**Standard-size position servo for radio-controlled cars**

**Who needs it**
- Car makers and hobby brands that buy steering servos for 1/10 and 1/8 cars and sell them under their own names.
- They need a stronger servo that drops into existing chassis.

**Business**
- 50,000 a year.
- Factory cost below 12 US dollars each, arm included.
- A flat area on top, at least 100 mm², for each customer's label.
- Lead length varies by order and must not change the housing.

**Performance at 6 V**
- Peak torque 1.03 N m for 2 s; 0.3 N m for good.
- 316 degrees a second.
- Peak link pull 6.3 kg, at 16.7 mm from the axis.
- No more than 12 W from the supply.
- Pulses of 1 to 2 ms command 60 degrees each way; longer and shorter ones, up to 90.
- Free play at the arm 1.5 degrees or less.

**Must fit**
- A 41.5 x 20.5 mm opening in a 3 mm chassis plate, with the lead attached.
- M3 screws on 48 to 49 x 10 mm.
- Arm axis 10.2 mm from the middle of the body, toward the lead end.
- Customers' other arms: 23-tooth serrated shaft, 5.9 mm over crests, 5.3 mm at roots, M3 centre screw.
- Link wire up to 1.3 mm.
- Receiver pins 0.64 mm square at 2.54 mm pitch; supply 4.8 to 6 V.

**Size and mass**
- No more than 55 mm from base to the top of the arm's screw.
- No more than 60 g with the arm.

**Environment**
- Off-road dust, vibration and knocks through the steering.
- No waterproof rating will be claimed.

## Design

**What the steering asks of the shaft**

A pull of 6.3 kg is 62 N, and 62 N at 16.7 mm is the 1.03 N m peak. The shaft therefore carries full torque and a side load above its bearings at the same time. The controller must hold the peak for 2 s and then fall back to what the motor can stand. The 41.5 x 20.5 mm opening sets the body at 41 x 20 mm. With 1.1 mm walls the gear room is at most 17.8 mm wide, and that width governs the gears.

**A motor that the cost aim picks**

A brushless motor would need six transistors and rotor sensing. A brushed one needs a bridge of four and no rotor sensing, so the cost aim settles it. I buy an iron-cored motor, 17 mm across and 16.5 mm long: 14,500 rpm, 6.3 mN m and 2 A at stall. That is 12 W at 6 V. Its resistance is 3 ohm, so the 0.65 A allowed after 2 s makes 1.3 W of heat, and gives about 0.3 N m at the arm.

**264:1 in a room 17.8 mm wide**

Three meshes can't do it. The largest wheel of module 0.3 that fits has about 56 teeth. With ten-tooth pinions and a 33-tooth output wheel of module 0.5, the ratio is 5.6 x 5.6 x 3.3 = 103. Four meshes of 10:50, 12:48, 12:48 and 10:33 give 264:1.

- Torque: 6.3 mN m, less 3% in bridge and lead, x 264 x 0.65 efficiency = 1.05 N m.
- Speed: 14,500 / 264 = 55 rpm, or 329 degrees a second unloaded.

In one row the centres add up to 37.8 mm, and the end radii bring that to about 55 mm, too long for the body. A planetary stack over the motor needs about 17 mm for the motor, 2 for the deck it hangs from, 14 for four stages, 6 for bearings, 4.5 for the sensor, 8 for the arm and 5.5 for board, floor and roof. That is 57 mm, over the 55 mm limit. So I fold the train. Gears 1 and 3 share a 2 mm pin at x = -0.55, and gear 2 runs on a 1.5 mm pin directly over the motor.

That short pin needs a footing above the motor pinion. A moulded bridge provides it, and wheel 2 is a bell with a 7.5 mm bore that covers the bridge.

**Teeth from nylon to hardened steel**

At about 90% a mesh, the tooth forces are 3.6, 13, 48 and 125 N. Force over face x module x a form factor of 0.3 gives wheel root stresses of about 31, 96, 205 and 240 MPa.

- Wheel 1 is moulded PA6, which is quiet at the fastest mesh.
- Wheel 2, pinion 1 and the motor pinion are brass, turned and hobbed.
- Wheel 3 is 42CrMo4, because its flanks see about 1,200 MPa, too much for brass.
- Pinions 2 and 3 and the output gear are case-hardened 16MnCr5. The last mesh reaches about 1,450 MPa.

Ten and twelve teeth would be undercut at standard proportions. The pinions get a profile shift of 0.4 to 0.45 and the wheels the same amount negative, which leaves the centres standard. Each compound pinion's own teeth, turned down, press into a toothed socket in its wheel, so torque passes by form.

**Two bearings under an overhung arm**

The bearing centres are 9.1 mm apart and the arm's top is 9.3 mm above the upper one. The link loads the upper bearing with 62 x 18.4 / 9.1 = 125 N, and the mesh adds up to 34 N. With the link pulling the other way the lower one sees about 160 N, and the two together carry about 250 N. Plain bushes with a friction of 0.1 would lose 0.1 x 250 N x 3 mm = 75 mN m. The torque margin is only 20, so both are ball bearings of 6 x 10 x 3 mm, with a static rating of 215 N.

The lower bearing sits inside the output gear, over a hollow boss on the deck, and reaches only 2.1 mm below the teeth.

**Reading the arm, not the motor**

A sensor inside the train would miss the play after it. The potentiometer hangs under the deck, and its shaft passes up through the hollow boss into an acetal coupler keyed in the output gear. Crush ribs take out the play at both ends.

If the controller fails, a lug on the gear meets two stops in the top cover at 97 degrees. At stall it presses with 1.03 N m / 6.3 mm = 163 N on 2.0 x 2.6 mm, or 31 MPa.

**One output gear, many features**

The output gear has a serrated end, a stop lug, a key pocket and a bearing seat. Cut from bar, lug, pocket and serration would each need an operation of their own. At 50,000 a year and this cost aim I metal-injection-mould the blank. Then it is tapped, hobbed, case-hardened, ground on journal and seat, and blackened.

**A case in three layers**

Motor, potentiometer and board enter the middle case from below; gears stand on its deck. One piece therefore places the motor and the lower ends of all three gear axes; the top cover holds the upper ends. A separate gear plate would add a piece and a fit between motor and gears. The three case pieces are injection-moulded PA6-GF30 with drafted walls, and crush ribs grip the bearings so that the moulds needn't hold press-fit diameters. Four 2 x 28 mm screws from below clamp the stack and reach 4.9 mm into the top cover. Overlapping lips hinder dust, though at the lower seam only along the long sides; with no waterproof claim I leave out seals.

The ears have 4.5 mm holes, whose clearance on an M3 screw covers both spacings. They are drawn out by 0.5 mm toward the ear's end, where their slots open. These are 2.8 mm wide, so an M3 screw can't slide out. The label, 8.8 x 14 mm of die-cut PET, lies in a recess.

The arm is moulded acetal, 0.04 mm tight on the serration, with four rows of 1.4 mm holes. At the peak it bends to about 27 MPa at its root.

**Lead and board**

Motor tabs and potentiometer legs are soldered straight into one board, so there is no internal harness. Three wires leave under the board through a rubber grommet. Board, lead and grommet go in as one unit, so lead length doesn't touch the case. The grommet stands 4 mm out of the end wall; placed low, it lets the servo tilt into its opening.

**Building and opening it**

1. Press the lower bush and the short pin into the middle case.
2. Insert the motor, its pinion already on, and screw it from above. Fit the potentiometer from below.
3. Set the board on its two pegs and solder it.
4. Set the long pin, gear 1, gear 2 and the output. Gear 3 goes last, because its wheel overhangs the output gear. Grease the teeth.
5. Fit the covers and drive the four screws. Add label, arm and arm screw.

With the arm and the four case screws out, the top cover lifts off and frees the gears. A new motor means unsoldering.

**Check against the brief**

- Peak torque: 1.05 N m calculated on an assumed efficiency; to be tested.
- Steady 0.3 N m: to be tested for motor temperature.
- Speed: 329 degrees a second before friction; to be tested.
- Link pull: bearings and arm hold it, at 160 N of 215 N and 27 MPa of acetal's 65 or so. Wheel 3's flanks are close to an estimated limit of 1,230 MPa; to be tested, and nitrided if they pit. Wheels 1 and 2 still need checking against the limits of warm nylon and brass.
- Supply power: 12 W at stall; a sudden reversal relies on the controller's 2 A limit, to be tested.
- Travel: the mechanism allows 90 degrees each way; the response to the pulses depends on the controller's program, to be tested.
- Free play: estimated at 0.9 degrees; to be tested.
- Opening: the body fits; tilted in, it needs an estimated 41.3 mm, to be tested.
- Screws (4.5 mm holes, M3 on 48 to 49 x 10 mm), axis (10.2 mm), shaft (23 teeth, 5.9 and 5.3 mm, M3), link wire (1.4 mm holes for 1.3 mm) and plug (0.64 mm pins at 2.54 mm): met. Supply down to 4.8 V: to be tested.
- Height: met, 47.4 mm of 55. Mass: estimated at 50 to 55 g with a short lead; to be tested.
- Label: met, 122 mm² for 100. Lead length: met, free.
- Dust and vibration: to be tested.
- Knocks: not shown. The shock on teeth, bearings and arm must be worked out; buyers must say whether their cars have a servo saver.
- Cost: not costed; to be priced before release. The brushed motor, the moulded output gear and the direct soldering serve it.

Still open, to be settled first:

- A full stall with the link in either of the two inner holes overloads the upper bearing, to about 305 N in the innermost. There the lower one is overloaded too, at about 235 N. Both holes must go, and buyers must say if other arms link inside 12 mm.
- The bores of pinions 2 and 3 are too fine for us to grind, so they are reamed before hardening. The distortion must be worked into the reamer's size.
- The motor pinion's press fit yields its brass. Its 0.02 mm interference must come down.
- An arm pressed down at its tip passes 0.6 of yield at about 17 N. If links can press so hard, it must be thicker.
- Reaching a stop at full speed may more than double the stress there. The impact must be calculated, and the stops thickened to suit.

design.py (build123d, millimetres) builds the pieces and their assembly, and ends with product, the parts list, where each made piece names the folder of its shop programs. Its other words: bodies: what moves as one, the first standing still; joins: how the copies of a body hold; joints: a tree, each at 0 in the pose drawn; stops: copies that meet at the end of a range; couples: gears, screws, belts and cables; cables: drawn only; order: each copy with the way it comes from, and how far; show: about six seconds of the product at work; yearly: how many are made in a year; spec: the ratings, loads, sizes and flows of such a product; drives: what moves each axis; tools: tool points with their payload. Part 1 of 2:

FILE: design.py
"""Standard-size digital servo: 41 x 20 x 39 case, brushed motor, four spur meshes, two ball bearings."""
from collections import namedtuple
from math import acos, asin, copysign, cos, degrees, pi, radians, sin, tan

from build123d import *


# ---- case
LENGTH, WIDTH, CORNER_R, WALL = 41, 20, 0.7, 1.1
LOW_SEAM, TOP_SEAM = 4.3, 25
DRAFT, COVER_DRAFT = 0.5, 1.5
LIP, LIP_H, LIP_PLAY = 0.8, 0.8, 0.05  # lips inside both seams
SCREW_X, SCREW_Y, SCREW_D, SCREW_L = 17.9, 7.4, 2, 28  # case screws
SCREW_HOLE, PILOT_D, PILOT_DEPTH = 2.2, 1.7, 7
LEAD_IN, BORE_CHAMFER = 0.3, 0.15

# ---- bottom cover
BEVEL_W, BEVEL_H = 1, 1.9
RELIEF_R, RELIEF_H = 2.1, 1.9
LEDGE_R, LOW_POST_R = 3.2, 1.9  # ledges and posts at the board's corners

# ---- middle case, inside
DECK_LOW, DECK_TOP, POST_R = 22, 24, 2.45
POCKET_WALL, POCKET_H, POCKET_SPAN = 0.9, 9, 100
BRIDGE_D, BRIDGE_BORE, BRIDGE_ROOM, BRIDGE_TOP = 7, 4.6, 26.2, 27.4
PIN_BOSS_D, SHORT_POST_D, TIE_W = 5.6, 3.8, 0.8
RUN_PLAY, PASS_PLAY = 0.25, 0.08  # wheel 1 runs between the bridge and the hollow boss, and only passes the post on its way in
HOLLOW_BOSS_D, HOLLOW_BORE = 7, 3.8
PEGS, PEG_POST_D, PEG_D, PEG_L = [(1, 6), (5.6, -6)], 2, 1.45, 2.1  # they locate the board, and enter it before tabs and legs do

# ---- top cover
EAR_SPAN, EAR_ROOT_W, EAR_TIP_W, EAR_R, EAR_LOW, EAR_T = 55, 17.8, 17.2, 0.9, 27.4, 2.6
MOUNT_X, MOUNT_Y, MOUNT_D, MOUNT_SLOT = 49, 10, 4.5, 2.8  # standard-size servo bay, 41.5 x 20.5, with screws on 48 to 49 x 10
MOUNT_OVAL, MOUNT_CHAMFER, EAR_BLEND = 0.5, 0.2, 0.4  # each hole is drawn out toward the ear's end, where its slot opens
GUSSET_W, GUSSET_H, GUSSET_L = 1.5, 1.8, 6.8
SWEEP = [(-21, 33.8), (-19, 33.1), (7.6, 37.7), (17, 33.9), (21, 33.9)]  # upper edge of the side walls
SWEEP_R, EDGE_R = 4, 0.3
SHOULDER_X, SHOULDER_W, SHOULDER_TOP = (-19.6, 19.2), 17.7, 37.4
SHOULDER_NOSE, SHOULDER_LEVEL_X = 33.5, -7
CAP_FOOT, CAP_FOOT_X, CAP_FOOT_W, CAP_FOOT_R = 34.4, (-17.5, 18.8), 17, (2, 0.9)
CAP_TOP, CAP_TOP_X, CAP_TOP_W, CAP_TOP_R = 38.2, (-15.5, 18), 15.6, (1.6, 0.6)
LABEL_X, LABEL_L, LABEL_W, LABEL_R, LABEL_T = -9.7, 8.8, 14, 1.2, 0.2
DROP_X, DROP_W, DROP_R, DROP_H = -4.1, 10, 7.4, 0.3
RIBS, RIB_PITCH, RIB_W, RIB_H, RIB_X, RIB_END_R = 5, 1.9, 0.9, 0.25, -3.3, 8.3
BOSS = [(6.4, 38.5), (5.8, 39.1), (5, 39.1), (4.6, 39.4)]  # stepped boss round the shaft: radius, height
SHAFT_HOLE = 6.5
ROOF = [(-19.4, 32), (-16.2, 34), (-14.7, 37.1), (17.2, 37.1), (18, 36), (18.1, 32.8), (19.4, 32.8)]
VAULT = [(8.9, 31.9), (8.4, 32.8), (7.9, 32.8), (7.8, 36.3), (7, 37.2)]  # half width, height
NOSE_VAULT = [(8.9, 31.9), (8.4, 32.8), (7.9, 32.8), (7.85, 33.3), (6.2, 37.2)]  # the vault falls with the shoulder toward the motor end
COVER_POST_R, SEAT_BOSS_D = 2.05, 12.2
STOP_Z, STOP_W, STOP_REACH = 32.4, 2.7, (5.3, 9.6)  # underside, thickness, inner and outer radius of each stop

# ---- gear train
PRESSURE_ANGLE = 20
BACKLASH, NYLON_BACKLASH = 0.015, 0.06  # off each gear's teeth; nylon swells
Gear = namedtuple("Gear", "module teeth shift backlash", defaults=[BACKLASH])
MOTOR_PINION, WHEEL_1 = Gear(0.3, 10, 0.45), Gear(0.3, 50, -0.45, NYLON_BACKLASH)
PINION_1, WHEEL_2 = Gear(0.3, 12, 0.4), Gear(0.3, 48, -0.4)
PINION_2, WHEEL_3 = Gear(0.3, 12, 0.45), Gear(0.3, 48, -0.45)
PINION_3, OUTPUT_WHEEL = Gear(0.5, 10, 0.45), Gear(0.5, 33, -0.45, 0.02)
SPLINE_D, SPLINE_ROOT_D, SPLINE_TEETH, SPLINE_LAND = 5.9, 5.3, 23, 0.1
GRIP, KNURL_GRIP, PLASTIC_GRIP = 0.02, 0.03, 0.09  # interference: of a stub, of a knurled bush, and of a soft moulding
SHAFT_GRIP, HORN_GRIP = 0.02, 0.04  # interference: of the motor pinion on its shaft, and of the horn on the spline
OUTPUT_X = 10.2
MIDDLE_X = OUTPUT_X - OUTPUT_WHEEL.module * (OUTPUT_WHEEL.teeth + PINION_3.teeth) / 2
MOTOR_X = MIDDLE_X - WHEEL_1.module * (WHEEL_1.teeth + MOTOR_PINION.teeth) / 2
Pin = namedtuple("Pin", "d length bush_d")
LONG_PIN, SHORT_PIN = Pin(2, 14, 3.5), Pin(1.5, 10, 3)
PIN_PLAY, BUSH_PLAY = 0.03, 0.01  # the steel pinions' bores are too fine to grind, so they are reamed before their thin case
BUSH_L, LOW_BUSH_Z, HIGH_BUSH_Z = 1.6, 22.8, 35.5
MOTOR_PINION_L = 1.9
Pinion = namedtuple("Pinion", "gear pin length stub_d stub_l grip", defaults=[GRIP])  # the stub: turned-down teeth that are pressed into the wheel
STEM_1 = Pinion(PINION_1, LONG_PIN, 3.9, 3.8, 1.4, PLASTIC_GRIP)
STEM_2 = Pinion(PINION_2, SHORT_PIN, 5, 3.8, 1.6)
STEM_3 = Pinion(PINION_3, LONG_PIN, 6.9, 5.5, 1.9)
MOUTH_OVER = 0.2  # a socket's lead-in opens so much wider than its stub
FACE_1, FACE_2, FACE_3, FACE_OUT = 1.3, 1.5, 2.6, 3.5
BELL_D, BELL_BORE, BELL_H, BELL_ROOF = 9, 7.5, 5.5, 1.4
DISH_D, DISH_DEPTH = 11.5, 1  # in the underside of wheel 3
PINION_1_Z = LOW_BUSH_Z + BUSH_L
PINION_2_Z = 30.2
PINION_3_Z = PINION_1_Z + STEM_1.length
SHORT_PIN_Z, PIN_RIBS, PIN_GRIP = 26.8, 4, 0.025  # crush ribs grip the short pin's foot

# ---- output, measured up from the hub's underside
OUTPUT_Z, HUB_D, HUB_H = 26.3, 11.6, 2.1
BEARING_BORE, BEARING_D, BEARING_W = 6, 10, 3  # both are MR106ZZ, with a static rating of 215 N
RING, END_FLOAT = 0.6, 0.2
RING_GRIP, RING_PLAY = 0.008, 0.01  # both ground: the seat grips the lower bearing, the journal slips into the upper one
SEAT_D, JOURNAL_D = BEARING_D - RING_GRIP, BEARING_BORE - RING_PLAY
SEAT_RIBS, SEAT_RIB_D, SEAT_PLAY, SEAT_GRIP = 8, 0.8, 0.03, 0.05  # in the mouldings, crush ribs grip each standing ring, and the wall behind them takes its load
COLLAR_D, JOURNAL_Z, SPLINE_Z, SHAFT_TOP, SHAFT_BORE = 6.5, 8.9, 13.6, 17.2, 3.8
GROOVE_D, GROOVE_DEPTH = (7.4, 12.2), 1.3  # it lightens the gear's top
CLEAR_D, CLEAR_H = BEARING_D - 2 * RING, 0.2
COUPLER_L, COUPLER_W, COUPLER_H = 6, 4.4, 1.8
CRUSH_W, CRUSH_Y, CRUSH_PLAY = 0.6, 0.75, 0.1  # crush ribs take all play out of the way to the potentiometer
LUG_REACH, LUG_ANGLE, LUG_TOP = (5, 7.3), 24, 8.7  # the lug that meets the stops: inner and outer radius, width, height
TRAVEL, OVERTRAVEL = 90, 7  # the controller's limit each way, and how far beyond it the stops stand
HORN_SCREW_D, HORN_SCREW_L, THREAD_DEPTH, THREAD_CORE = 3, 8, 6, 2.3

# ---- horn
HORN_ANGLE, HORN_R, HORN_T, HORN_TOP = -42.5, 19.4, 2.2, 46.2
ARM_ROOT_W, ARM_STRAIGHT, ARM_TIP_W, ARM_FILLET, ARM_BLEND = 8.2, 7.5, 3.7, 2, 12
LINK_HOLES, LINK_D, LINK_PITCH, LINK_FIRST = 4, 1.4, 3, 7.7
HORN_HUB_D, RIM_D, RIM_H, HEAD_BORE, HEAD_SEAT = 8.4, 8.2, 0.4, 5.8, 45

# ---- motor, potentiometer, board and lead
MOTOR_D, MOTOR_L, MOTOR_BOSS_D, MOTOR_BOSS_H, MOTOR_SHAFT_D = 17, 16.5, 6, 1, 1.5
MOTOR_SCREW_Y, MOTOR_SCREW_D, MOTOR_SCREW_L = 5.5, 1.6, 4
INDEX_X, INDEX_D, INDEX_H = -5.5, 1.5, 0.8  # a peg in the can's index hole lets the motor in one way round only, which fixes its polarity
TAB_Y, TAB_W, TAB_T, TAB_L = 5.5, 1, 0.3, 2.8
POT_Z, POT_L, POT_W, POT_H, POT_PLATE = 19, 11, 8.6, 4.5, 0.5
POT_BUSH_D, POT_BUSH_H, POT_SHAFT_D, POT_FLATS, POT_FLAT_L = 5, 3.8, 3, 1.4, 2
POT_SCREW_Y, POT_SCREW_D, POT_SCREW_L, POT_BOSS_D = 6, 1.7, 4, 3.4
POT_LEG_PITCH, POT_LEG_W, POT_LEG_T, POT_LEG_DROP, POT_LEG_END = 2.5, 0.6, 0.3, 3.5, 2.8  # long legs, bent down into the board
BOARD_L, BOARD_W, BOARD_T, BOARD_NOTCH_R, BOARD_FLOAT = 36.4, 15.6, 0.8, 2.15, 0.15
BOARD_Z = LOW_SEAM - BOARD_T
LEAD_PAD_X, LEAD_PAD_PITCH, POT_PAD_X, WIRE_D = 13.2, 2.2, 1, 1.2
LEAD_Z = BOARD_Z - WIRE_D / 2  # under the board: so low, the grommet lets the servo tilt into its bay
NECK_W, NECK_H, SQUEEZE = 6, 2 * (LOW_SEAM - LEAD_Z), 0.4  # the case squeezes the neck onto the lead
FLANGE, FLANGE_T, SLEEVE_L = 0.8, 1.2, 2.8
PLUG_AT, PLUG_L, PLUG_W, PLUG_H, PLUG_PITCH = (72, 4), 14, 7.9, 2.6, 2.54  # receiver plug for 0.64 square pins
LEAD_WAY = [((34, 0.6, 2.9), (1, 0.13, 0)), ((43, 2, 2.7), (1, 0.18, -0.03)), ((52, 3.3, 2.4), (1, 0.12, -0.04)), ((62, 4, 2.1), (1, 0, -0.08))]

BASE = (Align.CENTER, Align.CENTER, Align.MIN)
HANG = (Align.CENTER, Align.CENTER, Align.MAX)
CORNERS = [(sx * SCREW_X, sy * SCREW_Y) for sx in (-1, 1) for sy in (-1, 1)]
TAB_HOLES = [(MOTOR_X, k * TAB_Y) for k in (1, -1)], 1.35
LEAD_HOLES = [(LEAD_PAD_X, k * LEAD_PAD_PITCH) for k in (1, 0, -1)], 0.9
POT_HOLES = [(POT_PAD_X, k * POT_LEG_PITCH) for k in (1, 0, -1)], 1
PEG_HOLES = PEGS, PEG_D + 0.05
MOTOR_PINION_BORE = MOTOR_SHAFT_D - SHAFT_GRIP
GEAR_TOP = HUB_H + FACE_OUT
HIGH_SEAT_Z = OUTPUT_Z + JOURNAL_Z + END_FLOAT
HOLLOW_TOP = OUTPUT_Z + BEARING_W - 0.2
COUPLER_Z = BEARING_W + CLEAR_H
LINK_R = LINK_FIRST + LINK_PITCH * (LINK_HOLES - 1)
POT_SHAFT_L = OUTPUT_Z + COUPLER_Z + COUPLER_H - 0.2 - POT_Z


def lean(height, angle=DRAFT):
    return height * tan(radians(angle))


def tip_d(gear):
    return gear.module * (gear.teeth + 2 + 2 * gear.shift)


def root_d(gear):
    return gear.module * (gear.teeth - 2.5 + 2 * gear.shift)


def tooth_points(gear, tip=None, grow=0.0):
    """Root, foot, middle and tip of one involute flank, as (radius, half angle). grow: added all round."""
    alpha, pitch_r = radians(PRESSURE_ANGLE), gear.module * gear.teeth / 2
    base_r, root_r, tip_r = pitch_r * cos(alpha), root_d(gear) / 2 + grow, (tip or tip_d(gear)) / 2 + grow
    thickness = gear.module * (pi / 2 + 2 * gear.shift * tan(alpha)) - gear.backlash + 2 * grow

    def half(r):
        a = acos(min(base_r / r, 1))
        return degrees(thickness / (2 * pitch_r) + tan(alpha) - alpha - tan(a) + a)

    foot_r = max(base_r, root_r)
    return [(r, half(r)) for r in (root_r, foot_r, (foot_r + tip_r) / 2, tip_r)]


def toothed(gear, tip=None, grow=0.0):
    """A spur gear's outline, with a tooth on +x."""
    root, foot, middle, top = tooth_points(gear, tip, grow)
    step, edges = 360 / gear.teeth, []
    for k in range(gear.teeth):
        def at(point, side, turn=k * step):
            return Vector(point[0], 0).rotate(Axis.Z, turn + side * point[1])
        for side in (-1, 1):
            edges.append(Edge.make_three_point_arc(at(foot, side), at(middle, side), at(top, side)))
            if foot != root:
                edges.append(Edge.make_line(at(root, side), at(foot, side)))
        edges.append(Edge.make_three_point_arc(at(top, -1), at(top, 0), at(top, 1)))
        edges.append(Edge.make_three_point_arc(at(root, 1), at((root[0], step / 2), 1), at(root, -1, (k + 1) * step)))
    face = Face(Wire(edges))
    return face if face.normal_at().Z > 0 else -face


def socket(stem):
    """The hole in a wheel that grips a pinion's stub."""
    return toothed(stem.gear, stem.stub_d, -stem.grip / 2)


def polar(r, angle):
    return r * cos(radians(angle)), r * sin(radians(angle))


def spline(grow=0.0):
    """The serration, with a tooth on +x. grow: added to its diameters."""
    step = 360 / SPLINE_TEETH
    crest, root = (SPLINE_D + grow) / 2, (SPLINE_ROOT_D + grow) / 2
    crest_half, root_half = (degrees(SPLINE_LAND / d) for d in (SPLINE_D, SPLINE_ROOT_D))
    tooth = [(crest, -crest_half), (crest, crest_half), (root, step / 2 - root_half), (root, step / 2 + root_half)]
    with BuildSketch() as outline:
        Polygon(*[polar(r, angle + k * step) for k in range(SPLINE_TEETH) for r, angle in tooth], align=None)
    return outline.sketch


def plan(z, inset=0.0, radius=CORNER_R, ends=None, width=None):
    """The case's outline at height z, or a rectangle between two x; radius: of all corners, or of those at each end."""
    x0, x1 = ends or (inset - LENGTH / 2, LENGTH / 2 - inset)
    with BuildSketch(Plane.XY.offset(z)) as outline:
        with Locations(((x0 + x1) / 2, 0)):
            Rectangle(x1 - x0, width or WIDTH - 2 * inset)
        for end, r in zip((0, -1), radius if isinstance(radius, tuple) else (radius, radius)):
            fillet(outline.vertices().group_by(Axis.X)[end], r)
    return outline.sketch.face()


def corner_pads(z, radius):
    """Four pads that are round about the case screws and run out through the corners."""
    with BuildSketch(Plane.XY.offset(z)) as pads:
        with GridLocations(2 * SCREW_X + 6, 2 * SCREW_Y + 6, 2, 2):
            RectangleRounded(6 + 2 * radius, 6 + 2 * radius, radius)
    return pads.sketch


def room_plan(z, inset, post_r, radius=0.6):
    """The floor plan inside the walls and between the corner posts."""
    with BuildSketch() as room:
        add(plan(0, inset))
        add(corner_pads(0, post_r), mode=Mode.SUBTRACT)
        fillet([v for v in room.vertices() if abs(v.X) > LENGTH / 2 - inset - 0.01 or abs(v.Y) > WIDTH / 2 - inset - 0.01], radius)
    return Pos(0, 0, z) * room.sketch.face()


def turned(points):
    """The half section of a round body, from (radius, height) points."""
    with BuildSketch(Plane.XZ) as section:
        Polygon(*points, align=None)
    return section.sketch


def cone(d, height, angle=DRAFT, align=BASE, mode=Mode.ADD):
    """A drafted boss or hole that is d across at its root and stands up (BASE) or hangs down (HANG)."""
    radii = (d / 2, d / 2 - lean(height, angle))
    return Cone(*(radii if align == BASE else radii[::-1]), height, align=align, mode=mode)


def mouth(d, align=BASE, size=LEAD_IN):
    """The lead-in of a hole that is entered from below (BASE) or from above (HANG)."""
    return cone(d + 2 * size, size, 45, align, Mode.SUBTRACT)


def socket_mouth(stem, align=BASE):
    """The lead-in of a toothed socket, from beyond its stub's tips down to the roots."""
    size = (stem.stub_d + MOUTH_OVER - root_d(stem.gear)) / 2 + 0.1
    return mouth(stem.stub_d + MOUTH_OVER - 2 * size, align, size)


def ribbed_seat(d, ribs, grip):
    """A moulded hole whose crush ribs grip a round part d across."""
    with BuildSketch() as seat:
        Circle((d + SEAT_PLAY) / 2)
        with PolarLocations((d + SEAT_RIB_D - grip) / 2, ribs, 180 / ribs):
            Circle(SEAT_RIB_D / 2, mode=Mode.SUBTRACT)
    return seat.sketch


def bore_edges(builder):
    return builder.edges().filter_by(GeomType.CIRCLE).filter_by(lambda e: e.is_closed).sort_by(SortBy.RADIUS)[:2]


def outer_edges(builder, z):
    """The rim of a body's curved top: edges above z between a face that looks up and one that doesn't."""
    up = [e for f in builder.faces() if f.normal_at().Z > 0.5 and f.center().Z > z for e in f.edges()]
    return [e for e in up if sum(e.is_same(other) for other in up) == 1]


def drop_outline(x0, half_w, x1, r, corner):
    """A drop: square at x0 - corner with rounded corners, and tangent to a circle of radius r about x1."""
    a = Vector(x0, half_w - corner)
    way = Vector(x1, 0) - a
    turn = degrees(acos((corner - r) / way.length))
    n = way.normalized().rotate(Axis.Z, turn)

    def flip(p):
        return Vector(p.X, -p.Y)

    p, q, s = a + Vector(-corner, 0), a + n * corner, Vector(x1, 0) + n * r
    with BuildSketch() as drop:
        with BuildLine():
            Line(p, flip(p))
            RadiusArc(flip(p), flip(q), -corner)
            Line(flip(q), flip(s))
            ThreePointArc(flip(s), (x1 + r, 0), s)
            Line(s, q)
            RadiusArc(q, p, -corner)
        make_face()
    return drop.sketch


def bottom_skin():
    return [plan(0, BEVEL_W), plan(BEVEL_H, 0.15), plan(LOW_SEAM, 0.1)]


def make_bottom_cover():
    with BuildPart() as cover:
        loft(bottom_skin(), ruled=True)
        inner = WALL + LIP_PLAY
        with BuildSketch(Plane.XY.offset(LOW_SEAM)):
            with GridLocations(0, WIDTH - 2 * inner - LIP, 1, 2):
                Rectangle(2 * (SCREW_X - POST_R - LIP_PLAY), LIP)
        extrude(amount=LIP_H)
        tray = dict(ends=(WALL - LENGTH / 2, LENGTH / 2 - WALL), width=WIDTH - 2 * (inner + LIP))
        with BuildPart(mode=Mode.SUBTRACT):
            extrude(plan(LOW_SEAM + LIP_H, **tray), amount=BOARD_Z - LOW_SEAM - LIP_H)
            loft([plan(WALL, ends=(WALL + 0.6 - LENGTH / 2, LENGTH / 2 - WALL - 0.6), width=tray["width"] - 0.1), plan(BOARD_Z, **tray)])
            extrude(corner_pads(0, LEDGE_R), amount=BOARD_Z - BOARD_FLOAT, mode=Mode.SUBTRACT)
            extrude(corner_pads(0, LOW_POST_R), amount=LOW_SEAM + LIP_H, mode=Mode.SUBTRACT)
        # the lips lead the board in
        chamfer(cover.edges().group_by(Axis.Z)[-1].filter_by(Axis.X).sort_by(Axis.Y)[1:3], LEAD_IN)
        extrude(corner_pads(0, RELIEF_R), amount=RELIEF_H, mode=Mode.SUBTRACT)
        with Locations(*CORNERS):
            Cylinder(SCREW_HOLE / 2, LOW_SEAM, align=BASE, mode=Mode.SUBTRACT)
        # notch for the grommet, and a seat for its inner flange
        with Locations((LENGTH / 2 - WALL, 0, LEAD_Z)):
            Box(2 * WALL, NECK_W, NECK_H, align=(Align.MIN, Align.CENTER, Align.CENTER), mode=Mode.SUBTRACT)
            Box(FLANGE_T, NECK_W + 2 * FLANGE + 0.2, NECK_H, align=(Align.MAX, Align.CENTER, Align.CENTER), mode=Mode.SUBTRACT)
    return cover.part


def wheel_1_room(play):
    """What gear 1 sweeps on its way down the middle pin."""
    with BuildPart() as room:
        with Locations((MIDDLE_X, 0, DECK_TOP)):
            cone(tip_d(WHEEL_1) + 2 * play, PINION_2_Z - DECK_TOP, -DRAFT)
    return room.part


def make_middle_case():
    height = TOP_SEAM - LOW_SEAM
    with BuildPart() as case:
        loft([plan(LOW_SEAM), plan(TOP_SEAM, lean(height))])
        # lip for the top cover, and the sunk gear deck inside it
        inner = WALL + LIP_PLAY
        extrude(room_plan(TOP_SEAM, inner, COVER_POST_R + LIP_PLAY, 1.1), amount=LIP_H)
        extrude(room_plan(DECK_TOP, inner + LIP, COVER_POST_R + LIP_PLAY + LIP, 0.3), amount=3, mode=Mode.SUBTRACT)
        # room for motor, potentiometer and board
        taper = lean(DECK_LOW - LOW_SEAM)
        loft([room_plan(LOW_SEAM, WALL, POST_R - taper, 0.2 + taper), room_plan(DECK_LOW, WALL + taper, POST_R, 0.2)], mode=Mode.SUBTRACT)
        # motor pocket: a curved wall opposite the two corner posts
        r = MOTOR_D / 2 + 0.1
        wall = [(r, DECK_LOW), (r + POCKET_WALL + 2 * lean(POCKET_H), DECK_LOW),
                (r + POCKET_WALL + lean(POCKET_H), DECK_LOW - POCKET_H), (r + lean(POCKET_H), DECK_LOW - POCKET_H)]
        with BuildPart():
            revolve(Pos(MOTOR_X, 0) * turned(wall), Axis((MOTOR_X, 0, 0), (0, 0, 1)))
            with BuildSketch(Plane.YZ):
                reach = r * sin(radians(POCKET_SPAN / 2))
                Polygon((-reach, DECK_LOW), (1 - reach, DECK_LOW - POCKET_H), (reach - 1, DECK_LOW - POCKET_H), (reach, DECK_LOW), align=None)
            extrude(amount=-MOTOR_X, both=True, mode=Mode.INTERSECT)
        with Locations((MOTOR_X + INDEX_X, 0, DECK_LOW)):
            Cylinder(INDEX_D / 2 - 0.04, INDEX_H, align=HANG)
        chamfer(case.edges(Select.LAST).group_by(Axis.Z)[0], LEAD_IN)
        # hollow boss for the lower bearing, with its crush ribs
        bore, top = BEARING_BORE / 2, HOLLOW_TOP
        axis = Axis((OUTPUT_X, 0, 0), (0, 0, 1))
        with BuildPart():
            with Locations((OUTPUT_X, 0, DECK_TOP)):
                cone(HOLLOW_BOSS_D, OUTPUT_Z - DECK_TOP)
            with BuildSketch(Plane.XY.offset(OUTPUT_Z)):
                with Locations((OUTPUT_X, 0)):
                    Circle(bore - SEAT_PLAY / 2)
                    with PolarLocations(bore + (SEAT_GRIP - SEAT_RIB_D) / 2, SEAT_RIBS, 180 / SEAT_RIBS):
                        Circle(SEAT_RIB_D / 2)
            extrude(amount=top - OUTPUT_Z)
            revolve(Pos(OUTPUT_X, 0) * turned([(bore - LEAD_IN, top), (bore + LEAD_IN, top - 3 * LEAD_IN), (bore + LEAD_IN, top)]), axis, mode=Mode.SUBTRACT)
        # bridge over the motor pinion, open toward gear 1, with the post that the short pin is pressed into
        with Locations((MOTOR_X, 0, DECK_TOP)):
            cone(BRIDGE_D, BRIDGE_TOP - DECK_TOP)
        add(wheel_1_room(RUN_PLAY), mode=Mode.SUBTRACT)
        with Locations((MOTOR_X, 0, DECK_TOP)):
            cone(SHORT_POST_D, PINION_2_Z - DECK_TOP)
        with Locations((MOTOR_X, 0, DECK_LOW)):
            cone(BRIDGE_BORE, BRIDGE_ROOM - DECK_LOW, mode=Mode.SUBTRACT)
            Cylinder(MOTOR_BOSS_D / 2 + 0.025, MOTOR_BOSS_H + 0.1, align=BASE, mode=Mode.SUBTRACT)
            mouth(MOTOR_BOSS_D + 0.05)
        add(wheel_1_room(PASS_PLAY), mode=Mode.SUBTRACT)
        extrude(Pos(MOTOR_X, 0, SHORT_PIN_Z) * ribbed_seat(SHORT_PIN.d, PIN_RIBS, PIN_GRIP), amount=PINION_2_Z - SHORT_PIN_Z, mode=Mode.SUBTRACT)
        with Locations((MOTOR_X, 0, PINION_2_Z)):
            mouth(SHORT_PIN.d - 0.1, HANG, 0.2)
        with Locations(*[(MOTOR_X, side * MOTOR_SCREW_Y, DECK_LOW) for side in (-1, 1)]):
            Cylinder(MOTOR_SCREW_D / 2 + 0.1, DECK_TOP - DECK_LOW, align=BASE, mode=Mode.SUBTRACT)
        # seat of the middle pin's bush
        with Locations((MIDDLE_X, 0, DECK_TOP)):
            cone(PIN_BOSS_D, PINION_1_Z - DECK_TOP, 10)
        with Locations((MIDDLE_X, 0, PINION_1_Z)):
            Cylinder(LONG_PIN.bush_d / 2, BUSH_L, align=HANG, mode=Mode.SUBTRACT)
            mouth(LONG_PIN.bush_d, HANG, BORE_CHAMFER)
        # the potentiometer's seat, and the way for its shaft
        seat, floor = POT_BUSH_D / 2 + 0.025, POT_Z + POT_BUSH_H + 0.1
        way = [(0, DECK_LOW), (seat + 0.3, DECK_LOW), (seat, DECK_LOW + 0.3), (seat, floor), (HOLLOW_BORE / 2 + 0.06, floor), (HOLLOW_BORE / 2, top), (0, top)]
        revolve(Pos(OUTPUT_X, 0) * turned(way), axis, mode=Mode.SUBTRACT)
        # screw bosses for the potentiometer, tied to the side walls
        with Locations(*[(OUTPUT_X, side * (POT_SCREW_Y + WIDTH / 2 - WALL / 2) / 2, DECK_LOW) for side in (-1, 1)]):
            Box(TIE_W, WIDTH / 2 - WALL / 2 - POT_SCREW_Y, DECK_LOW - POT_Z - 0.3, align=HANG)
        with Locations(*[(OUTPUT_X, side * POT_SCREW_Y, DECK_LOW) for side in (-1, 1)]):
            cone(POT_BOSS_D, DECK_LOW - POT_Z, align=HANG)
        with Locations(*[(OUTPUT_X, side * POT_SCREW_Y, POT_Z) for side in (-1, 1)]):
            cone(0.85 * POT_SCREW_D, POT_SCREW_L + 0.1, mode=Mode.SUBTRACT)
            mouth(0.85 * POT_SCREW_D, size=BORE_CHAMFER)
        # posts with pegs for the board, tied to the side walls
        for x, y in PEGS:
            reach, foot = WIDTH / 2 - WALL / 2, LOW_SEAM + LIP_H + LEAD_IN
            with BuildSketch(Plane.XY.offset(foot)):
                with Locations((x, (y + copysign(reach, y)) / 2)):
                    Rectangle(TIE_W, reach - abs(y))
            extrude(amount=DECK_LOW - foot, taper=-DRAFT)
            with Locations((x, y, LOW_SEAM)):
                cone(PEG_POST_D, DECK_LOW - LOW_SEAM, -DRAFT)
                Cylinder(PEG_D / 2, PEG_L, align=HANG)
        chamfer(case.edges().group_by(Axis.Z)[0], LEAD_IN)
        # ways for the case screws
        with Locations(*[(x, y, LOW_SEAM) for x, y in CORNERS]):
            cone(SCREW_HOLE + 2 * lean(height), height, mode=Mode.SUBTRACT)
    return case.part


def vault(x, half):
    """The gear room's section at x, from its (half width, height) points."""
    half = [(half[0][0], TOP_SEAM), *half]
    with BuildSketch(Plane.YZ.offset(x)) as section:
        Polygon(*half, *[(-y, z) for y, z in half[::-1]], align=None)
    return section.sketch.face()


def gear_room():
    # the hollow of the top cover
    with BuildPart() as room:
        taper = lean(CAP_TOP - TOP_SEAM, 1)
        loft([room_plan(TOP_SEAM, WALL, COVER_POST_R, 0.6 + taper), room_plan(CAP_TOP, WALL + taper, COVER_POST_R + taper)])
        # the corner posts make way for the output's teeth
        with Locations((OUTPUT_X, 0, TOP_SEAM)):
            cone(tip_d(OUTPUT_WHEEL) + 2 * RUN_PLAY, STOP_Z - TOP_SEAM)
        with BuildSketch(Plane.XZ):
            Polygon((ROOF[0][0], TOP_SEAM), (ROOF[-1][0], TOP_SEAM), *ROOF[::-1], align=None)
        extrude(amount=WIDTH, both=True, mode=Mode.INTERSECT)
        loft([vault(-LENGTH / 2, NOSE_VAULT), vault(SHOULDER_LEVEL_X, VAULT), vault(LENGTH / 2, VAULT)], ruled=True, mode=Mode.INTERSECT)
        # two stops grow out of roof and walls; their faces are radial, so that the lug lands flat
        with BuildSketch(Plane.XY.offset(STOP_Z)):
            (x0, y0), (x1, y1) = (polar(r, TRAVEL + OVERTRAVEL + LUG_ANGLE / 2) for r in STOP_REACH)
            with Locations((OUTPUT_X, 0)):
                Polygon((x0, y0), (x1, y1), (x1 - STOP_W - 1, y1), (x0 - STOP_W, y0), align=None)
            mirror(about=Plane.XZ)
        extrude(amount=CAP_TOP - STOP_Z, dir=(0, 0, 1), taper=-DRAFT, mode=Mode.SUBTRACT)
    return room.part


def make_top_cover():
    with BuildPart() as cover:
        # side walls, cut to their sweep
        rise = CAP_TOP - TOP_SEAM
        loft([plan(TOP_SEAM), plan(CAP_TOP, ends=(lean(rise) - LENGTH / 2, LENGTH / 2 - lean(rise)), width=WIDTH - 2 * lean(rise, COVER_DRAFT))])
        with BuildSketch(Plane.XZ) as sweep_line:
            Polygon((SWEEP[0][0], TOP_SEAM), (SWEEP[-1][0], TOP_SEAM), *SWEEP[::-1], align=None)
            fillet([v for v in sweep_line.vertices() if SWEEP[0][0] < v.X < SWEEP[-1][0]], SWEEP_R)
        extrude(amount=WIDTH, both=True, mode=Mode.INTERSECT)
        fillet(outer_edges(cover, SWEEP[1][1] - 1), EDGE_R)
        # shoulder
        with BuildPart() as shoulder:
            foot = SHOULDER_NOSE - 1.5
            extrude(plan(foot, radius=0.8, ends=SHOULDER_X, width=SHOULDER_W), amount=6, taper=2)
            with BuildSketch(Plane.XZ):
                with BuildLine():
                    x0, x1 = SHOULDER_X[0] - 0.1, SHOULDER_X[1] + 1
                    Polyline((x0, SHOULDER_NOSE), (x0, foot), (x1, foot), (x1, SHOULDER_TOP), (SHOULDER_LEVEL_X, SHOULDER_TOP))
                    TangentArc((SHOULDER_LEVEL_X, SHOULDER_TOP), (x0, SHOULDER_NOSE), tangent=(-1, 0))
                make_face()
            extrude(amount=WIDTH, both=True, mode=Mode.INTERSECT)
            fillet(outer_edges(shoulder, foot + 0.5), 0.25)
        # cap
        with BuildPart() as cap:
            loft([plan(CAP_FOOT, radius=CAP_FOOT_R, ends=CAP_FOOT_X, width=CAP_FOOT_W), plan(CAP_TOP, radius=CAP_TOP_R, ends=CAP_TOP_X, width=CAP_TOP_W)])
            fillet(cap.edges().group_by(Axis.Z)[-1], 0.25)
        with BuildSketch(Plane.XY.offset(CAP_TOP)):
            with Locations((LABEL_X, 0)):
                RectangleRounded(LABEL_L + 0.2, LABEL_W + 0.2, LABEL_R + 0.1)
        extrude(amount=-LABEL_T, mode=Mode.SUBTRACT)
        # drop-shaped platform, ribs and boss
        with BuildSketch(Plane.XY.offset(CAP_TOP)):
            add(drop_outline(DROP_X + 0.6, DROP_W / 2, OUTPUT_X, DROP_R, 0.6))
        extrude(amount=DROP_H, taper=30)
        with BuildSketch(Plane.XY.offset(CAP_TOP + DROP_H)):
            for k in range(RIBS):
                y = (k - RIBS // 2) * RIB_PITCH
                end = OUTPUT_X - RIB_END_R * cos(asin(y / RIB_END_R))
                with Locations(((RIB_X + end) / 2, y)):
                    SlotOverall(end - RIB_X, RIB_W)
        extrude(amount=RIB_H, taper=30)
        axis = Axis((OUTPUT_X, 0, 0), (0, 0, 1))
        revolve(Pos(OUTPUT_X, 0) * turned([(0, BOSS[0][1]), *BOSS, (0, BOSS[-1][1])]), axis)
        # ears with their gussets
        with BuildPart():
            root, tip, top = LENGTH / 2 - WALL / 2, EAR_SPAN / 2, EAR_LOW + EAR_T
            with BuildSketch(Plane.XY.offset(EAR_LOW)) as ear:
                Polygon((root, -EAR_ROOT_W / 2), (tip, -EAR_TIP_W / 2), (tip, EAR_TIP_W / 2), (root, EAR_ROOT_W / 2), align=None)
                fillet(ear.vertices().group_by(Axis.X)[-1], EAR_R)
            extrude(amount=EAR_T, taper=1)
            holes = [((MOUNT_X + MOUNT_OVAL) / 2, side * MOUNT_Y / 2) for side in (-1, 1)]
            for z, height, taper in ((EAR_LOW, EAR_T, DRAFT), (top - MOUNT_CHAMFER, MOUNT_CHAMFER, 45)):
                with BuildSketch(Plane.XY.offset(z)):
                    with Locations(*holes):
                        SlotCenterToCenter(MOUNT_OVAL, MOUNT_D)
                extrude(amount=height, taper=-taper, mode=Mode.SUBTRACT)
            with Locations(*[(x, y, EAR_LOW) for x, y in holes]):
                Box(MOUNT_D, MOUNT_SLOT, EAR_T, align=(Align.MIN, Align.CENTER, Align.MIN), mode=Mode.SUBTRACT)
            with BuildSketch(Plane.XZ):
                wall = LENGTH / 2 - lean(top - TOP_SEAM) - 0.01
                with BuildLine():
                    Polyline((wall, top + EAR_BLEND), (root, top + EAR_BLEND), (root, top), (wall + EAR_BLEND, top))
                    RadiusArc((wall + EAR_BLEND, top), (wall, top + EAR_BLEND), 1.1 * EAR_BLEND)
                make_face()
            extrude(amount=EAR_TIP_W / 2, both=True)
            with BuildSketch(Plane.XZ):
                Polygon((root + 0.1, top), (LENGTH / 2 + GUSSET_L, top), (root + 0.1, top + GUSSET_H), align=None)
            extrude(amount=GUSSET_W / 2, both=True)
            mirror(about=Plane.YZ)
        add(gear_room(), mode=Mode.SUBTRACT)
        # bosses and seats for the pins' bushes
        ceiling = ROOF[2][1]
        for x, pin in ((MIDDLE_X, LONG_PIN), (MOTOR_X, SHORT_PIN)):
            with Locations((x, 0, ceiling)):
                cone(PIN_BOSS_D, ceiling - HIGH_BUSH_Z, 3, HANG)
            with Locations((x, 0, HIGH_BUSH_Z)):
                Cylinder(pin.bush_d / 2, BUSH_L, align=BASE, mode=Mode.SUBTRACT)
                mouth(pin.bush_d, size=BORE_CHAMFER)
        # seat of the upper bearing, with its crush ribs
        with Locations((OUTPUT_X, 0, ceiling)):
            cone(SEAT_BOSS_D, ceiling - HIGH_SEAT_Z, 3, HANG)
        r, top = BEARING_D / 2, HIGH_SEAT_Z + BEARING_W
        extrude(Pos(OUTPUT_X, 0, HIGH_SEAT_Z) * ribbed_seat(BEARING_D, SEAT_RIBS, SEAT_GRIP), amount=BEARING_W, mode=Mode.SUBTRACT)
        with Locations((OUTPUT_X, 0, HIGH_SEAT_Z)):
            mouth(2 * r - 0.1)
        way = [(0, top), (r - RING, top), (r - RING - 0.1, top + 0.15), (SHAFT_HOLE / 2, top + 0.15), (SHAFT_HOLE / 2, BOSS[-1][1]), (0, BOSS[-1][1])]
        revolve(Pos(OUTPUT_X, 0) * turned(way), axis, mode=Mode.SUBTRACT)
        with Locations(*[(x, y, TOP_SEAM) for x, y in CORNERS]):
            cone(PILOT_D, PILOT_DEPTH, mode=Mode.SUBTRACT)
            mouth(PILOT_D)
    return cover.part


def make_label():
    with BuildPart() as label:
        with BuildSketch():
            RectangleRounded(LABEL_L, LABEL_W, LABEL_R)
        extrude(amount=LABEL_T)
    return label.part


def make_horn():
    """Its origin is on the axis, at the underside of the arms."""
    arm_z = HORN_TOP - HORN_T
    hub_z, socket_z = OUTPUT_Z + SPLINE_Z - arm_z, OUTPUT_Z + SHAFT_TOP - arm_z
    with BuildPart() as horn:
        with BuildSketch() as arms:
            root, tip = ARM_ROOT_W / 2, ARM_TIP_W / 2
            with PolarLocations(0, 4):
                Polygon((0, -root), (ARM_STRAIGHT, -root), (HORN_R, -tip), (HORN_R, tip), (ARM_STRAIGHT, root), (0, root), align=None)
            for reach, radius in ((root, ARM_FILLET), (ARM_STRAIGHT, ARM_BLEND), (HORN_R, tip + 0.2)):
                fillet([v for v in arms.vertices() if abs(max(abs(v.X), abs(v.Y)) - reach) < 0.001], radius)
        extrude(amount=HORN_T)
        fillet(horn.edges().group_by(Axis.Z)[-1], 0.3)
        with PolarLocations((LINK_FIRST + LINK_R) / 2, 4):
            with GridLocations(LINK_PITCH, 0, LINK_HOLES, 1):
                Cylinder(LINK_D / 2, HORN_T, align=BASE, mode=Mode.SUBTRACT)
        cone(HORN_HUB_D, -hub_z, 1, HANG)
        fillet(horn.edges().filter_by(lambda e: e.is_closed and abs(e.length - pi * HORN_HUB_D) < 0.01), 0.6)
        with Locations((0, 0, HORN_T)):
            cone(RIM_D, RIM_H, 45)
        seat, top = HEAD_SEAT - arm_z, HORN_T + RIM_H
        screw_way = [(0, socket_z), (HORN_SCREW_D / 2 + 0.1, socket_z), (HORN_SCREW_D / 2 + 0.1, seat), (HEAD_BORE / 2 - 0.05, seat), (HEAD_BORE / 2, top), (0, top)]
        revolve(turned(screw_way), Axis.Z, mode=Mode.SUBTRACT)
        # socket for the 23-tooth spline: a push fit with a lead-in
        extrude(Location((0, 0, hub_z), -HORN_ANGLE) * spline(-HORN_GRIP), amount=socket_z - hub_z, mode=Mode.SUBTRACT)
        with Locations((0, 0, hub_z)):
            mouth(SPLINE_ROOT_D - 0.2, size=0.5)
    return horn.part


def pinion(stem):
    """It stands on its stub."""
    with BuildPart() as part:
        extrude(toothed(stem.gear, stem.stub_d), amount=stem.stub_l)
        extrude(Pos(0, 0, stem.stub_l) * toothed(stem.gear), amount=stem.length - stem.stub_l)
        end = stem.stub_d / 2 - LEAD_IN
        revolve(turned([(end, 0), (end + 1, 0), (end + 1, 1)]), Axis.Z, mode=Mode.SUBTRACT)
        Cylinder((stem.pin.d + PIN_PLAY) / 2, stem.length, align=BASE, mode=Mode.SUBTRACT)
        chamfer(bore_edges(part), BORE_CHAMFER)
    return part.part


def make_pinion_1():
    return pinion(STEM_1)


def make_pinion_2():
    return pinion(STEM_2)


def make_pinion_3():
    return pinion(STEM_3)


def make_motor_pinion():
    with BuildPart() as part:
        extrude(toothed(MOTOR_PINION), amount=MOTOR_PINION_L)
        Cylinder(MOTOR_PINION_BORE / 2, MOTOR_PINION_L, align=BASE, mode=Mode.SUBTRACT)
        chamfer(bore_edges(part), BORE_CHAMFER)
    return part.part


def make_wheel_1():
    """It lies on the face that its pinion enters."""
    with BuildPart() as wheel:
        extrude(toothed(WHEEL_1), amount=FACE_1)
        extrude(socket(STEM_1), amount=FACE_1, mode=Mode.SUBTRACT)
        socket_mouth(STEM_1)
    return wheel.part


def make_wheel_2():
    with BuildPart() as wheel:
        extrude(toothed(WHEEL_2), amount=FACE_2)
        Cylinder(BELL_D / 2, BELL_H, align=BASE)
        chamfer(wheel.edges().group_by(Axis.Z)[-1], 0.3)
        Cylinder(BELL_BORE / 2, BELL_H - BELL_ROOF, align=BASE, mode=Mode.SUBTRACT)
        extrude(socket(STEM_2), amount=BELL_H, mode=Mode.SUBTRACT)
        with Locations((0, 0, BELL_H)):
            socket_mouth(STEM_2, HANG)
    return wheel.part


def make_wheel_3():
    with BuildPart() as wheel:
        extrude(toothed(WHEEL_3), amount=FACE_3)
        Cylinder(DISH_D / 2, DISH_DEPTH, align=BASE, mode=Mode.SUBTRACT)
        extrude(socket(STEM_3), amount=FACE_3, mode=Mode.SUBTRACT)
        with Locations((0, 0, DISH_DEPTH)):
            socket_mouth(STEM_3)
    return wheel.part


def make_output_gear(stock=0.0):
    """With stock it is the moulded blank: a plain rim, a cored hole for the thread, and so much a side left on journal and seat."""
    r, collar, floor = JOURNAL_D / 2 + stock, COLLAR_D / 2, GEAR_TOP - GROOVE_DEPTH
    draft = lean(SPLINE_Z - JOURNAL_Z) if stock else 0
    with BuildPart() as gear:
        with Locations((0, 0, HUB_H)):
            if stock:
                cone(tip_d(OUTPUT_WHEEL), FACE_OUT)
            else:
                add(extrude(toothed(OUTPUT_WHEEL), amount=FACE_OUT, mode=Mode.PRIVATE))
            cone(HUB_D, HUB_H, align=HANG)
        inner, outer = (d / 2 for d in GROOVE_D)
        revolve(turned([(inner, GEAR_TOP), (inner + 0.2, floor), (outer - 0.2, floor), (outer, GEAR_TOP)]), Axis.Z, mode=Mode.SUBTRACT)
        # collar, journal and spline
        shaft = [(0, GEAR_TOP), (collar + 0.2, GEAR_TOP), (collar, GEAR_TOP + 0.2), (collar - lean(JOURNAL_Z - GEAR_TOP), JOURNAL_Z),
                 (r + draft, JOURNAL_Z), (r, SPLINE_Z - LEAD_IN), (SPLINE_D / 2, SPLINE_Z), (0, SPLINE_Z)]
        revolve(turned(shaft), Axis.Z)
        extrude(Pos(0, 0, SPLINE_Z) * spline(), amount=SHAFT_TOP - SPLINE_Z)
        end = SPLINE_ROOT_D / 2 - 0.05
        revolve(turned([(end, SHAFT_TOP), (end + 1, SHAFT_TOP - 1), (end + 1, SHAFT_TOP)]), Axis.Z, mode=Mode.SUBTRACT)
        # stop lug
        with BuildSketch(Plane.XY.offset(floor)):
            near, far = LUG_REACH
            Polygon(polar(near, LUG_ANGLE / 2), polar(near, -LUG_ANGLE / 2), polar(far, -LUG_ANGLE / 2), polar(far, LUG_ANGLE / 2), align=None)
        extrude(amount=LUG_TOP - floor, taper=DRAFT)
        # seat of the lower bearing, key pocket for the coupler, and the bore up to the horn screw's thread
        Cylinder(SEAT_D / 2 - stock, BEARING_W, align=BASE, mode=Mode.SUBTRACT)
        mouth(SEAT_D - 2 * stock, size=LEAD_IN + stock)
        Cylinder(CLEAR_D / 2, COUPLER_Z, align=BASE, mode=Mode.SUBTRACT)
        with BuildSketch(Plane.XY.offset(COUPLER_Z)):
            SlotOverall(COUPLER_L, COUPLER_W, rotation=90)
        extrude(amount=COUPLER_H, mode=Mode.SUBTRACT)
        cone(SHAFT_BORE, SHAFT_TOP - THREAD_DEPTH, mode=Mode.SUBTRACT)
        Cylinder((THREAD_CORE if stock else HORN_SCREW_D) / 2, SHAFT_TOP, align=BASE, mode=Mode.SUBTRACT)
    return gear.part


def make_coupler():
    with BuildPart() as coupler:
        with BuildSketch():
            SlotOverall(COUPLER_L + PLASTIC_GRIP, COUPLER_W + PLASTIC_GRIP, rotation=90)
        extrude(amount=COUPLER_H)
        chamfer(coupler.edges().group_by(Axis.Z)[-1], LEAD_IN)
        # relieved all round, but for six ribs that grip the pocket
        with BuildSketch():
            SlotOverall(COUPLER_L - CRUSH_PLAY, COUPLER_W - CRUSH_PLAY, rotation=90)
            Rectangle(CRUSH_W, 2 * COUPLER_L)
            with GridLocations(0, 2 * CRUSH_Y, 1, 2):
                Rectangle(2 * COUPLER_W, CRUSH_W)
        extrude(amount=COUPLER_H, mode=Mode.INTERSECT)
        # slot, with four pointed ribs that grip the shaft's flats
        Box(POT_FLATS + CRUSH_PLAY, POT_SHAFT_D + 0.2, COUPLER_H, align=BASE, mode=Mode.SUBTRACT)
        chamfer(coupler.faces().sort_by(Axis.Z)[0].inner_wires()[0].edges(), LEAD_IN)
        with Locations((0, 0, 2 * LEAD_IN)):
            with GridLocations(POT_FLATS - PLASTIC_GRIP + CRUSH_W, 2 * CRUSH_Y, 2, 2):
                Cylinder(CRUSH_W / 2, COUPLER_H - 2 * LEAD_IN, align=BASE)
                cone(CRUSH_W, LEAD_IN, 30, HANG)
    return coupler.part


def bush(pin):
    """Its outside is knurled, and bites into the moulding."""
    with BuildPart() as part:
        Cylinder((pin.bush_d + KNURL_GRIP) / 2, BUSH_L, align=BASE)
        chamfer(part.edges().group_by(Axis.Z)[0], 0.2)
        Cylinder((pin.d + BUSH_PLAY) / 2, BUSH_L, align=BASE, mode=Mode.SUBTRACT)
        chamfer(bore_edges(part), BORE_CHAMFER)
    return part.part


def make_bush():
    return bush(LONG_PIN)


def make_small_bush():
    return bush(SHORT_PIN)


def lead_slot():
    with BuildSketch() as slot:
        SlotOverall(3 * WIRE_D, WIRE_D)
    return slot.sketch


def make_grommet():
    """Its origin is on the lead's axis, in the outer face of the end wall."""
    with BuildPart() as grommet:
        with BuildSketch(Plane.YZ):
            Rectangle(NECK_W, NECK_H + SQUEEZE)
        extrude(amount=-WALL)
        with BuildSketch(Plane.YZ, Plane.YZ.offset(-WALL - FLANGE_T)):
            with Locations((0, FLANGE / 2)):
                RectangleRounded(NECK_W + 2 * FLANGE, NECK_H + FLANGE, 0.6)
        extrude(amount=FLANGE_T)
        with BuildSketch(Plane.YZ.offset(FLANGE_T)):
            RectangleRounded(NECK_W, NECK_H, 1)
        with BuildSketch(Plane.YZ.offset(FLANGE_T + SLEEVE_L)):
            RectangleRounded(NECK_W - 0.8, NECK_H - 0.2, 1)
        loft()
        extrude(Plane.YZ * lead_slot(), amount=6, both=True, mode=Mode.SUBTRACT)
    return grommet.part


def make_board():
    with BuildPart() as board:
        with BuildSketch():
            Rectangle(BOARD_L, BOARD_W)
            add(corner_pads(0, BOARD_NOTCH_R), mode=Mode.SUBTRACT)
            for holes, d in (TAB_HOLES, LEAD_HOLES, POT_HOLES, PEG_HOLES):
                with Locations(*holes):
                    Circle(d / 2, mode=Mode.SUBTRACT)
        extrude(amount=BOARD_T)
    return board.part


# ---- bought parts

def make_motor():
    """Can, magnets and brush cap. Its origin is the middle of the mounting face."""
    r, shaft = MOTOR_D / 2, MOTOR_SHAFT_D / 2 + 0.02
    with BuildPart() as motor:
        revolve(turned([(shaft, MOTOR_BOSS_H), (MOTOR_BOSS_D / 2, MOTOR_BOSS_H), (MOTOR_BOSS_D / 2, 0), (r - 0.4, 0), (r, -0.4), (r, -MOTOR_L),
                        (2, -MOTOR_L), (2, -MOTOR_L - 0.7), (shaft, -MOTOR_L - 0.7), (shaft, 1.5 - MOTOR_L), (r - 2.6, 1.5 - MOTOR_L),
                        (r - 2.6, -3), (shaft + 1.5, -3), (shaft + 1.5, -1), (shaft, -1)]), Axis.Z)
        with GridLocations(0, 2 * MOTOR_SCREW_Y, 1, 2):
            Cylinder(MOTOR_SCREW_D / 2, 2.7, align=HANG, mode=Mode.SUBTRACT)
        with Locations((INDEX_X, 0, 0)):
            Cylinder(INDEX_D / 2, INDEX_H + 0.4, align=HANG, mode=Mode.SUBTRACT)
        with Locations((0, -TAB_Y, -MOTOR_L), (0, TAB_Y, -MOTOR_L)):
            Box(TAB_W, TAB_T, TAB_L, align=HANG)
    return motor.part

def make_motor_rotor():
    r, top = MOTOR_SHAFT_D / 2, DECK_TOP - DECK_LOW + MOTOR_PINION_L
    with BuildPart() as rotor:
        revolve(turned([(0, top), (r - 0.15, top), (r, top - 0.15), (r, -1.05), (1.5, -1.05), (1.5, -3.6), (5.6, -3.6), (5.6, -12), (1.8, -12),
                        (1.8, 1.55 - MOTOR_L), (r, 1.55 - MOTOR_L), (r, -MOTOR_L - 0.5), (0, -MOTOR_L - 0.5)]), Axis.Z)
    return rotor.part


def make_potentiometer():
    """Its origin is on the axis, in the top face of its mounting plate."""
    with BuildPart() as pot:
        with BuildSketch():
            RectangleRounded(POT_L, POT_W, 1.5)
        extrude(amount=-POT_H)
        with BuildSketch():
            SlotCenterToCenter(2 * POT_SCREW_Y, POT_BOSS_D, rotation=90)
            with GridLocations(0, 2 * POT_SCREW_Y, 1, 2):
                Circle(POT_SCREW_D / 2 + 0.1, mode=Mode.SUBTRACT)
        extrude(amount=-POT_PLATE)
        Cylinder(POT_BUSH_D / 2, POT_BUSH_H, align=BASE)
        with BuildSketch(*[Plane.XZ.offset(k * POT_LEG_PITCH) for k in (-1, 0, 1)]):
            x, half = POT_PAD_X - OUTPUT_X, POT_LEG_T / 2
            Polygon((0, half - POT_LEG_DROP), (x - half, half - POT_LEG_DROP), (x - half, POT_LEG_END - POT_Z), (x + half, POT_LEG_END - POT_Z),
                    (x + half, -half - POT_LEG_DROP), (0, -half - POT_LEG_DROP), align=None)
        extrude(amount=POT_LEG_W / 2, both=True)
        with Locations((0, 0, -2)):
            Cylinder(POT_SHAFT_D / 2 + 0.02, POT_BUSH_H + 2, align=BASE, mode=Mode.SUBTRACT)
    return pot.part


def make_pot_shaft():
    with BuildPart() as shaft:
        with Locations((0, 0, -2)):
            Cylinder(POT_SHAFT_D / 2, POT_SHAFT_L + 2, align=BASE)
        with Locations(*[(side * (POT_FLATS / 2 + 1), 0, POT_SHAFT_L) for side in (-1, 1)]):
            Box(2, POT_SHAFT_D, POT_FLAT_L, align=HANG, mode=Mode.SUBTRACT)
        chamfer(shaft.edges().group_by(Axis.Z)[-1], 0.25)
    return shaft.part


def tube(bore, outside, width):
    with BuildPart() as ring:
        Cylinder(outside / 2, width, align=BASE)
        Cylinder(bore / 2, width, align=BASE, mode=Mode.SUBTRACT)
    return ring.part


def make_inner_ring():
    return tube(BEARING_BORE, BEARING_BORE + 2 * RING, BEARING_W)


def make_outer_ring():
    return tube(BEARING_BORE + 2 * RING + 0.04, BEARING_D, BEARING_W)


def make_dowel(d, length):
    with BuildPart() as pin:
        Cylinder(d / 2, length, align=BASE)
        chamfer(pin.edges().filter_by(GeomType.CIRCLE), d / 10)
    return pin.part


def make_screw(d, length, head_d, head_h, point):
    """Pan head with a cross recess; point: the length of the cone at its tip."""
    with BuildPart() as screw:
        with BuildSketch(Plane.XZ):
            with BuildLine():
                Polyline((0, head_h), (0, -length), (max(d / 2 - point, d / 10), -length), (d / 2, point - length), (d / 2, 0), (head_d / 2, 0), (head_d / 2, 0.6 * head_h))
                TangentArc((0, head_h), (head_d / 2, 0.6 * head_h), tangent=(1, 0))
            make_face()
        revolve(axis=Axis.Z)
        with BuildPart(mode=Mode.SUBTRACT):
            with BuildSketch(Plane.XY.offset(head_h)):
                Rectangle(head_d, d / 5)
                Rectangle(d / 5, head_d)
                Rectangle(d / 2.5, d / 2.5, rotation=45)
            extrude(amount=-0.7 * head_h)
            with Locations((0, 0, head_h)):
                Cone(d / 6, 0.28 * head_d, 0.7 * head_h, align=HANG, mode=Mode.INTERSECT)
    return screw.part


def make_plug():
    """It lies on its flat side; the wires come in at x = 0."""
    with BuildPart() as plug:
        Box(PLUG_L, PLUG_W, PLUG_H, align=(Align.MIN, Align.CENTER, Align.MIN))
        chamfer(plug.edges().filter_by(Axis.X).group_by(Axis.Z)[0], 0.5)
        with Locations(*[(0, k * PLUG_PITCH, PLUG_H / 2) for k in (-1, 0, 1)]):
            Box(PLUG_L - 0.8, 1.7, 1.7, align=(Align.MIN, Align.CENTER, Align.CENTER), mode=Mode.SUBTRACT)
            Box(PLUG_L, 1, 1, align=(Align.MIN, Align.CENTER, Align.CENTER), mode=Mode.SUBTRACT)
        with Locations(*[(PLUG_L / 2 + 2, k * PLUG_PITCH, PLUG_H) for k in (-1, 0, 1)]):
            Box(4, 1.2, 1, align=HANG, mode=Mode.SUBTRACT)
    return plug.part


def make_contact():
    """Crimp socket with its locking lance, on the wire's axis."""
    along = (Align.MIN, Align.CENTER, Align.CENTER)
    with BuildPart() as contact:
        with Locations((1.2, 0, 0)):
            Box(PLUG_L - 2, 1.6, 1.6, align=along)
            Cylinder(WIRE_D / 2 + 0.05, 4, rotation=(0, 90, 0), align=BASE, mode=Mode.SUBTRACT)
        with Locations((PLUG_L / 2, 0, 0)):
            Box(PLUG_L / 2, 0.64, 0.64, align=along, mode=Mode.SUBTRACT)
        with BuildSketch(Plane.XZ):
            Polygon((PLUG_L / 2 + 0.05, 0.8), (PLUG_L / 2 + 2.5, 0.8), (PLUG_L / 2 + 0.05, 1.2), align=None)
        extrude(amount=0.4, both=True)
    return contact.part


def meshing(pinion_gear, wheel, wheel_angle):
    """The angle at which a pinion's teeth stand in its wheel's gaps."""
    return (180 - wheel.teeth * (wheel_angle - 180)) % 360 / pinion_gear.teeth


ANGLE_3 = meshing(PINION_3, OUTPUT_WHEEL, 0)
ANGLE_2 = meshing(PINION_2, WHEEL_3, ANGLE_3)
ANGLE_1 = meshing(PINION_1, WHEEL_2, ANGLE_2)
MOTOR_ANGLE = meshing(MOTOR_PINION, WHEEL_1, ANGLE_1)

if __name__ == "__main__":
    over = Rot(180, 0, 0)
    middle_bush, contact = make_bush(), make_contact()
    case_screw = make_screw(SCREW_D, SCREW_L, 3.8, 1.6, 1.6)
    motor_screw = make_screw(MOTOR_SCREW_D, MOTOR_SCREW_L, 3.2, 1.3, 0.2)
    pot_screw = make_screw(POT_SCREW_D, POT_SCREW_L, 3.2, 1.4, 1.3)
    assembly = Compound(children=[
        Location((0, 0, 0)) * make_middle_case(),  # Middle case-1
        Location((0, 0, 0)) * make_top_cover(),  # Top cover-1
        Location((0, 0, 0)) * make_bottom_cover(),  # Bottom cover-1
        Location((LABEL_X, 0, CAP_TOP - LABEL_T)) * make_label(),  # Label-1
        *[Location((x, y, RELIEF_H)) * over * case_screw for x, y in CORNERS],  # Case screw
        Location((MOTOR_X, 0, DECK_LOW)) * make_motor(),  # Motor-1
        Location((MOTOR_X, 0, DECK_LOW)) * make_motor_rotor(),  # Motor rotor-1
        *[Location((MOTOR_X, side * MOTOR_SCREW_Y, DECK_TOP)) * motor_screw for side in (-1, 1)],  # Motor screw
        Location((MOTOR_X, 0, DECK_TOP), MOTOR_ANGLE) * make_motor_pinion(),  # Motor pinion-1
        Location((MIDDLE_X, 0, LOW_BUSH_Z)) * middle_bush,  # Bush-1
        Location((MIDDLE_X, 0, HIGH_BUSH_Z + BUSH_L)) * over * middle_bush,  # Bush-2
        Location((MOTOR_X, 0, HIGH_BUSH_Z + BUSH_L)) * over * make_small_bush(),  # Small bush-1
        Location((MIDDLE_X, 0, LOW_BUSH_Z)) * make_dowel(LONG_PIN.d, LONG_PIN.length),  # Long pin-1
        Location((MOTOR_X, 0, SHORT_PIN_Z)) * make_dowel(SHORT_PIN.d, SHORT_PIN.length),  # Short pin-1
        Location((MIDDLE_X, 0, PINION_1_Z), ANGLE_1) * make_pinion_1(),  # Pinion 1-1
        Location((MIDDLE_X, 0, PINION_1_Z + STEM_1.stub_l), ANGLE_1) * over * make_wheel_1(),  # Wheel 1-1
        Location((MOTOR_X, 0, PINION_2_Z), ANGLE_2) * make_pinion_2(),  # Pinion 2-1
        Location((MOTOR_X, 0, PINION_2_Z + STEM_2.stub_l - BELL_H), ANGLE_2) * make_wheel_2(),  # Wheel 2-1
        Location((MIDDLE_X, 0, PINION_3_Z + STEM_3.length), ANGLE_3) * over * make_pinion_3(),  # Pinion 3-1
        Location((MIDDLE_X, 0, PINION_3_Z + STEM_3.length - STEM_3.stub_l - DISH_DEPTH), ANGLE_3) * make_wheel_3(),  # Wheel 3-1
        Location((OUTPUT_X, 0, OUTPUT_Z)) * make_output_gear(),  # Output gear-1
        Location((OUTPUT_X, 0, OUTPUT_Z + COUPLER_Z)) * make_coupler(),  # Coupler-1
        Location((OUTPUT_X, 0, OUTPUT_Z)) * make_inner_ring(),  # Lower bearing inner-1
        Location((OUTPUT_X, 0, OUTPUT_Z)) * make_outer_ring(),  # Lower bearing outer-1
        Location((OUTPUT_X, 0, HIGH_SEAT_Z)) * make_inner_ring(),  # Upper bearing inner-1
        Location((OUTPUT_X, 0, HIGH_SEAT_Z)) * make_outer_ring(),  # Upper bearing outer-1
        Location((OUTPUT_X, 0, HORN_TOP - HORN_T), HORN_ANGLE) * make_horn(),  # Horn-1
        Location((OUTPUT_X, 0, HEAD_SEAT), 20) * make_screw(HORN_SCREW_D, HORN_SCREW_L, 5.6, 2.4, 0.36),  # Horn screw-1
        Location((OUTPUT_X, 0, POT_Z)) * make_potentiometer(),  # Potentiometer-1
        Location((OUTPUT_X, 0, POT_Z)) * make_pot_shaft(),  # Potentiometer shaft-1
        *[Location((OUTPUT_X, side * POT_SCREW_Y, POT_Z - POT_PLATE)) * over * pot_screw for side in (-1, 1)],  # Potentiometer screw
        Location((0, 0, BOARD_Z)) * make_board(),  # Board-1
        Location((LENGTH / 2, 0, LEAD_Z)) * make_grommet(),  # Grommet-1
        Location((*PLUG_AT, 0)) * make_plug(),  # Plug-1
        *[Location((PLUG_AT[0], PLUG_AT[1] + k * PLUG_PITCH, PLUG_H / 2)) * contact for k in (1, 0, -1)],  # Contact
    ])
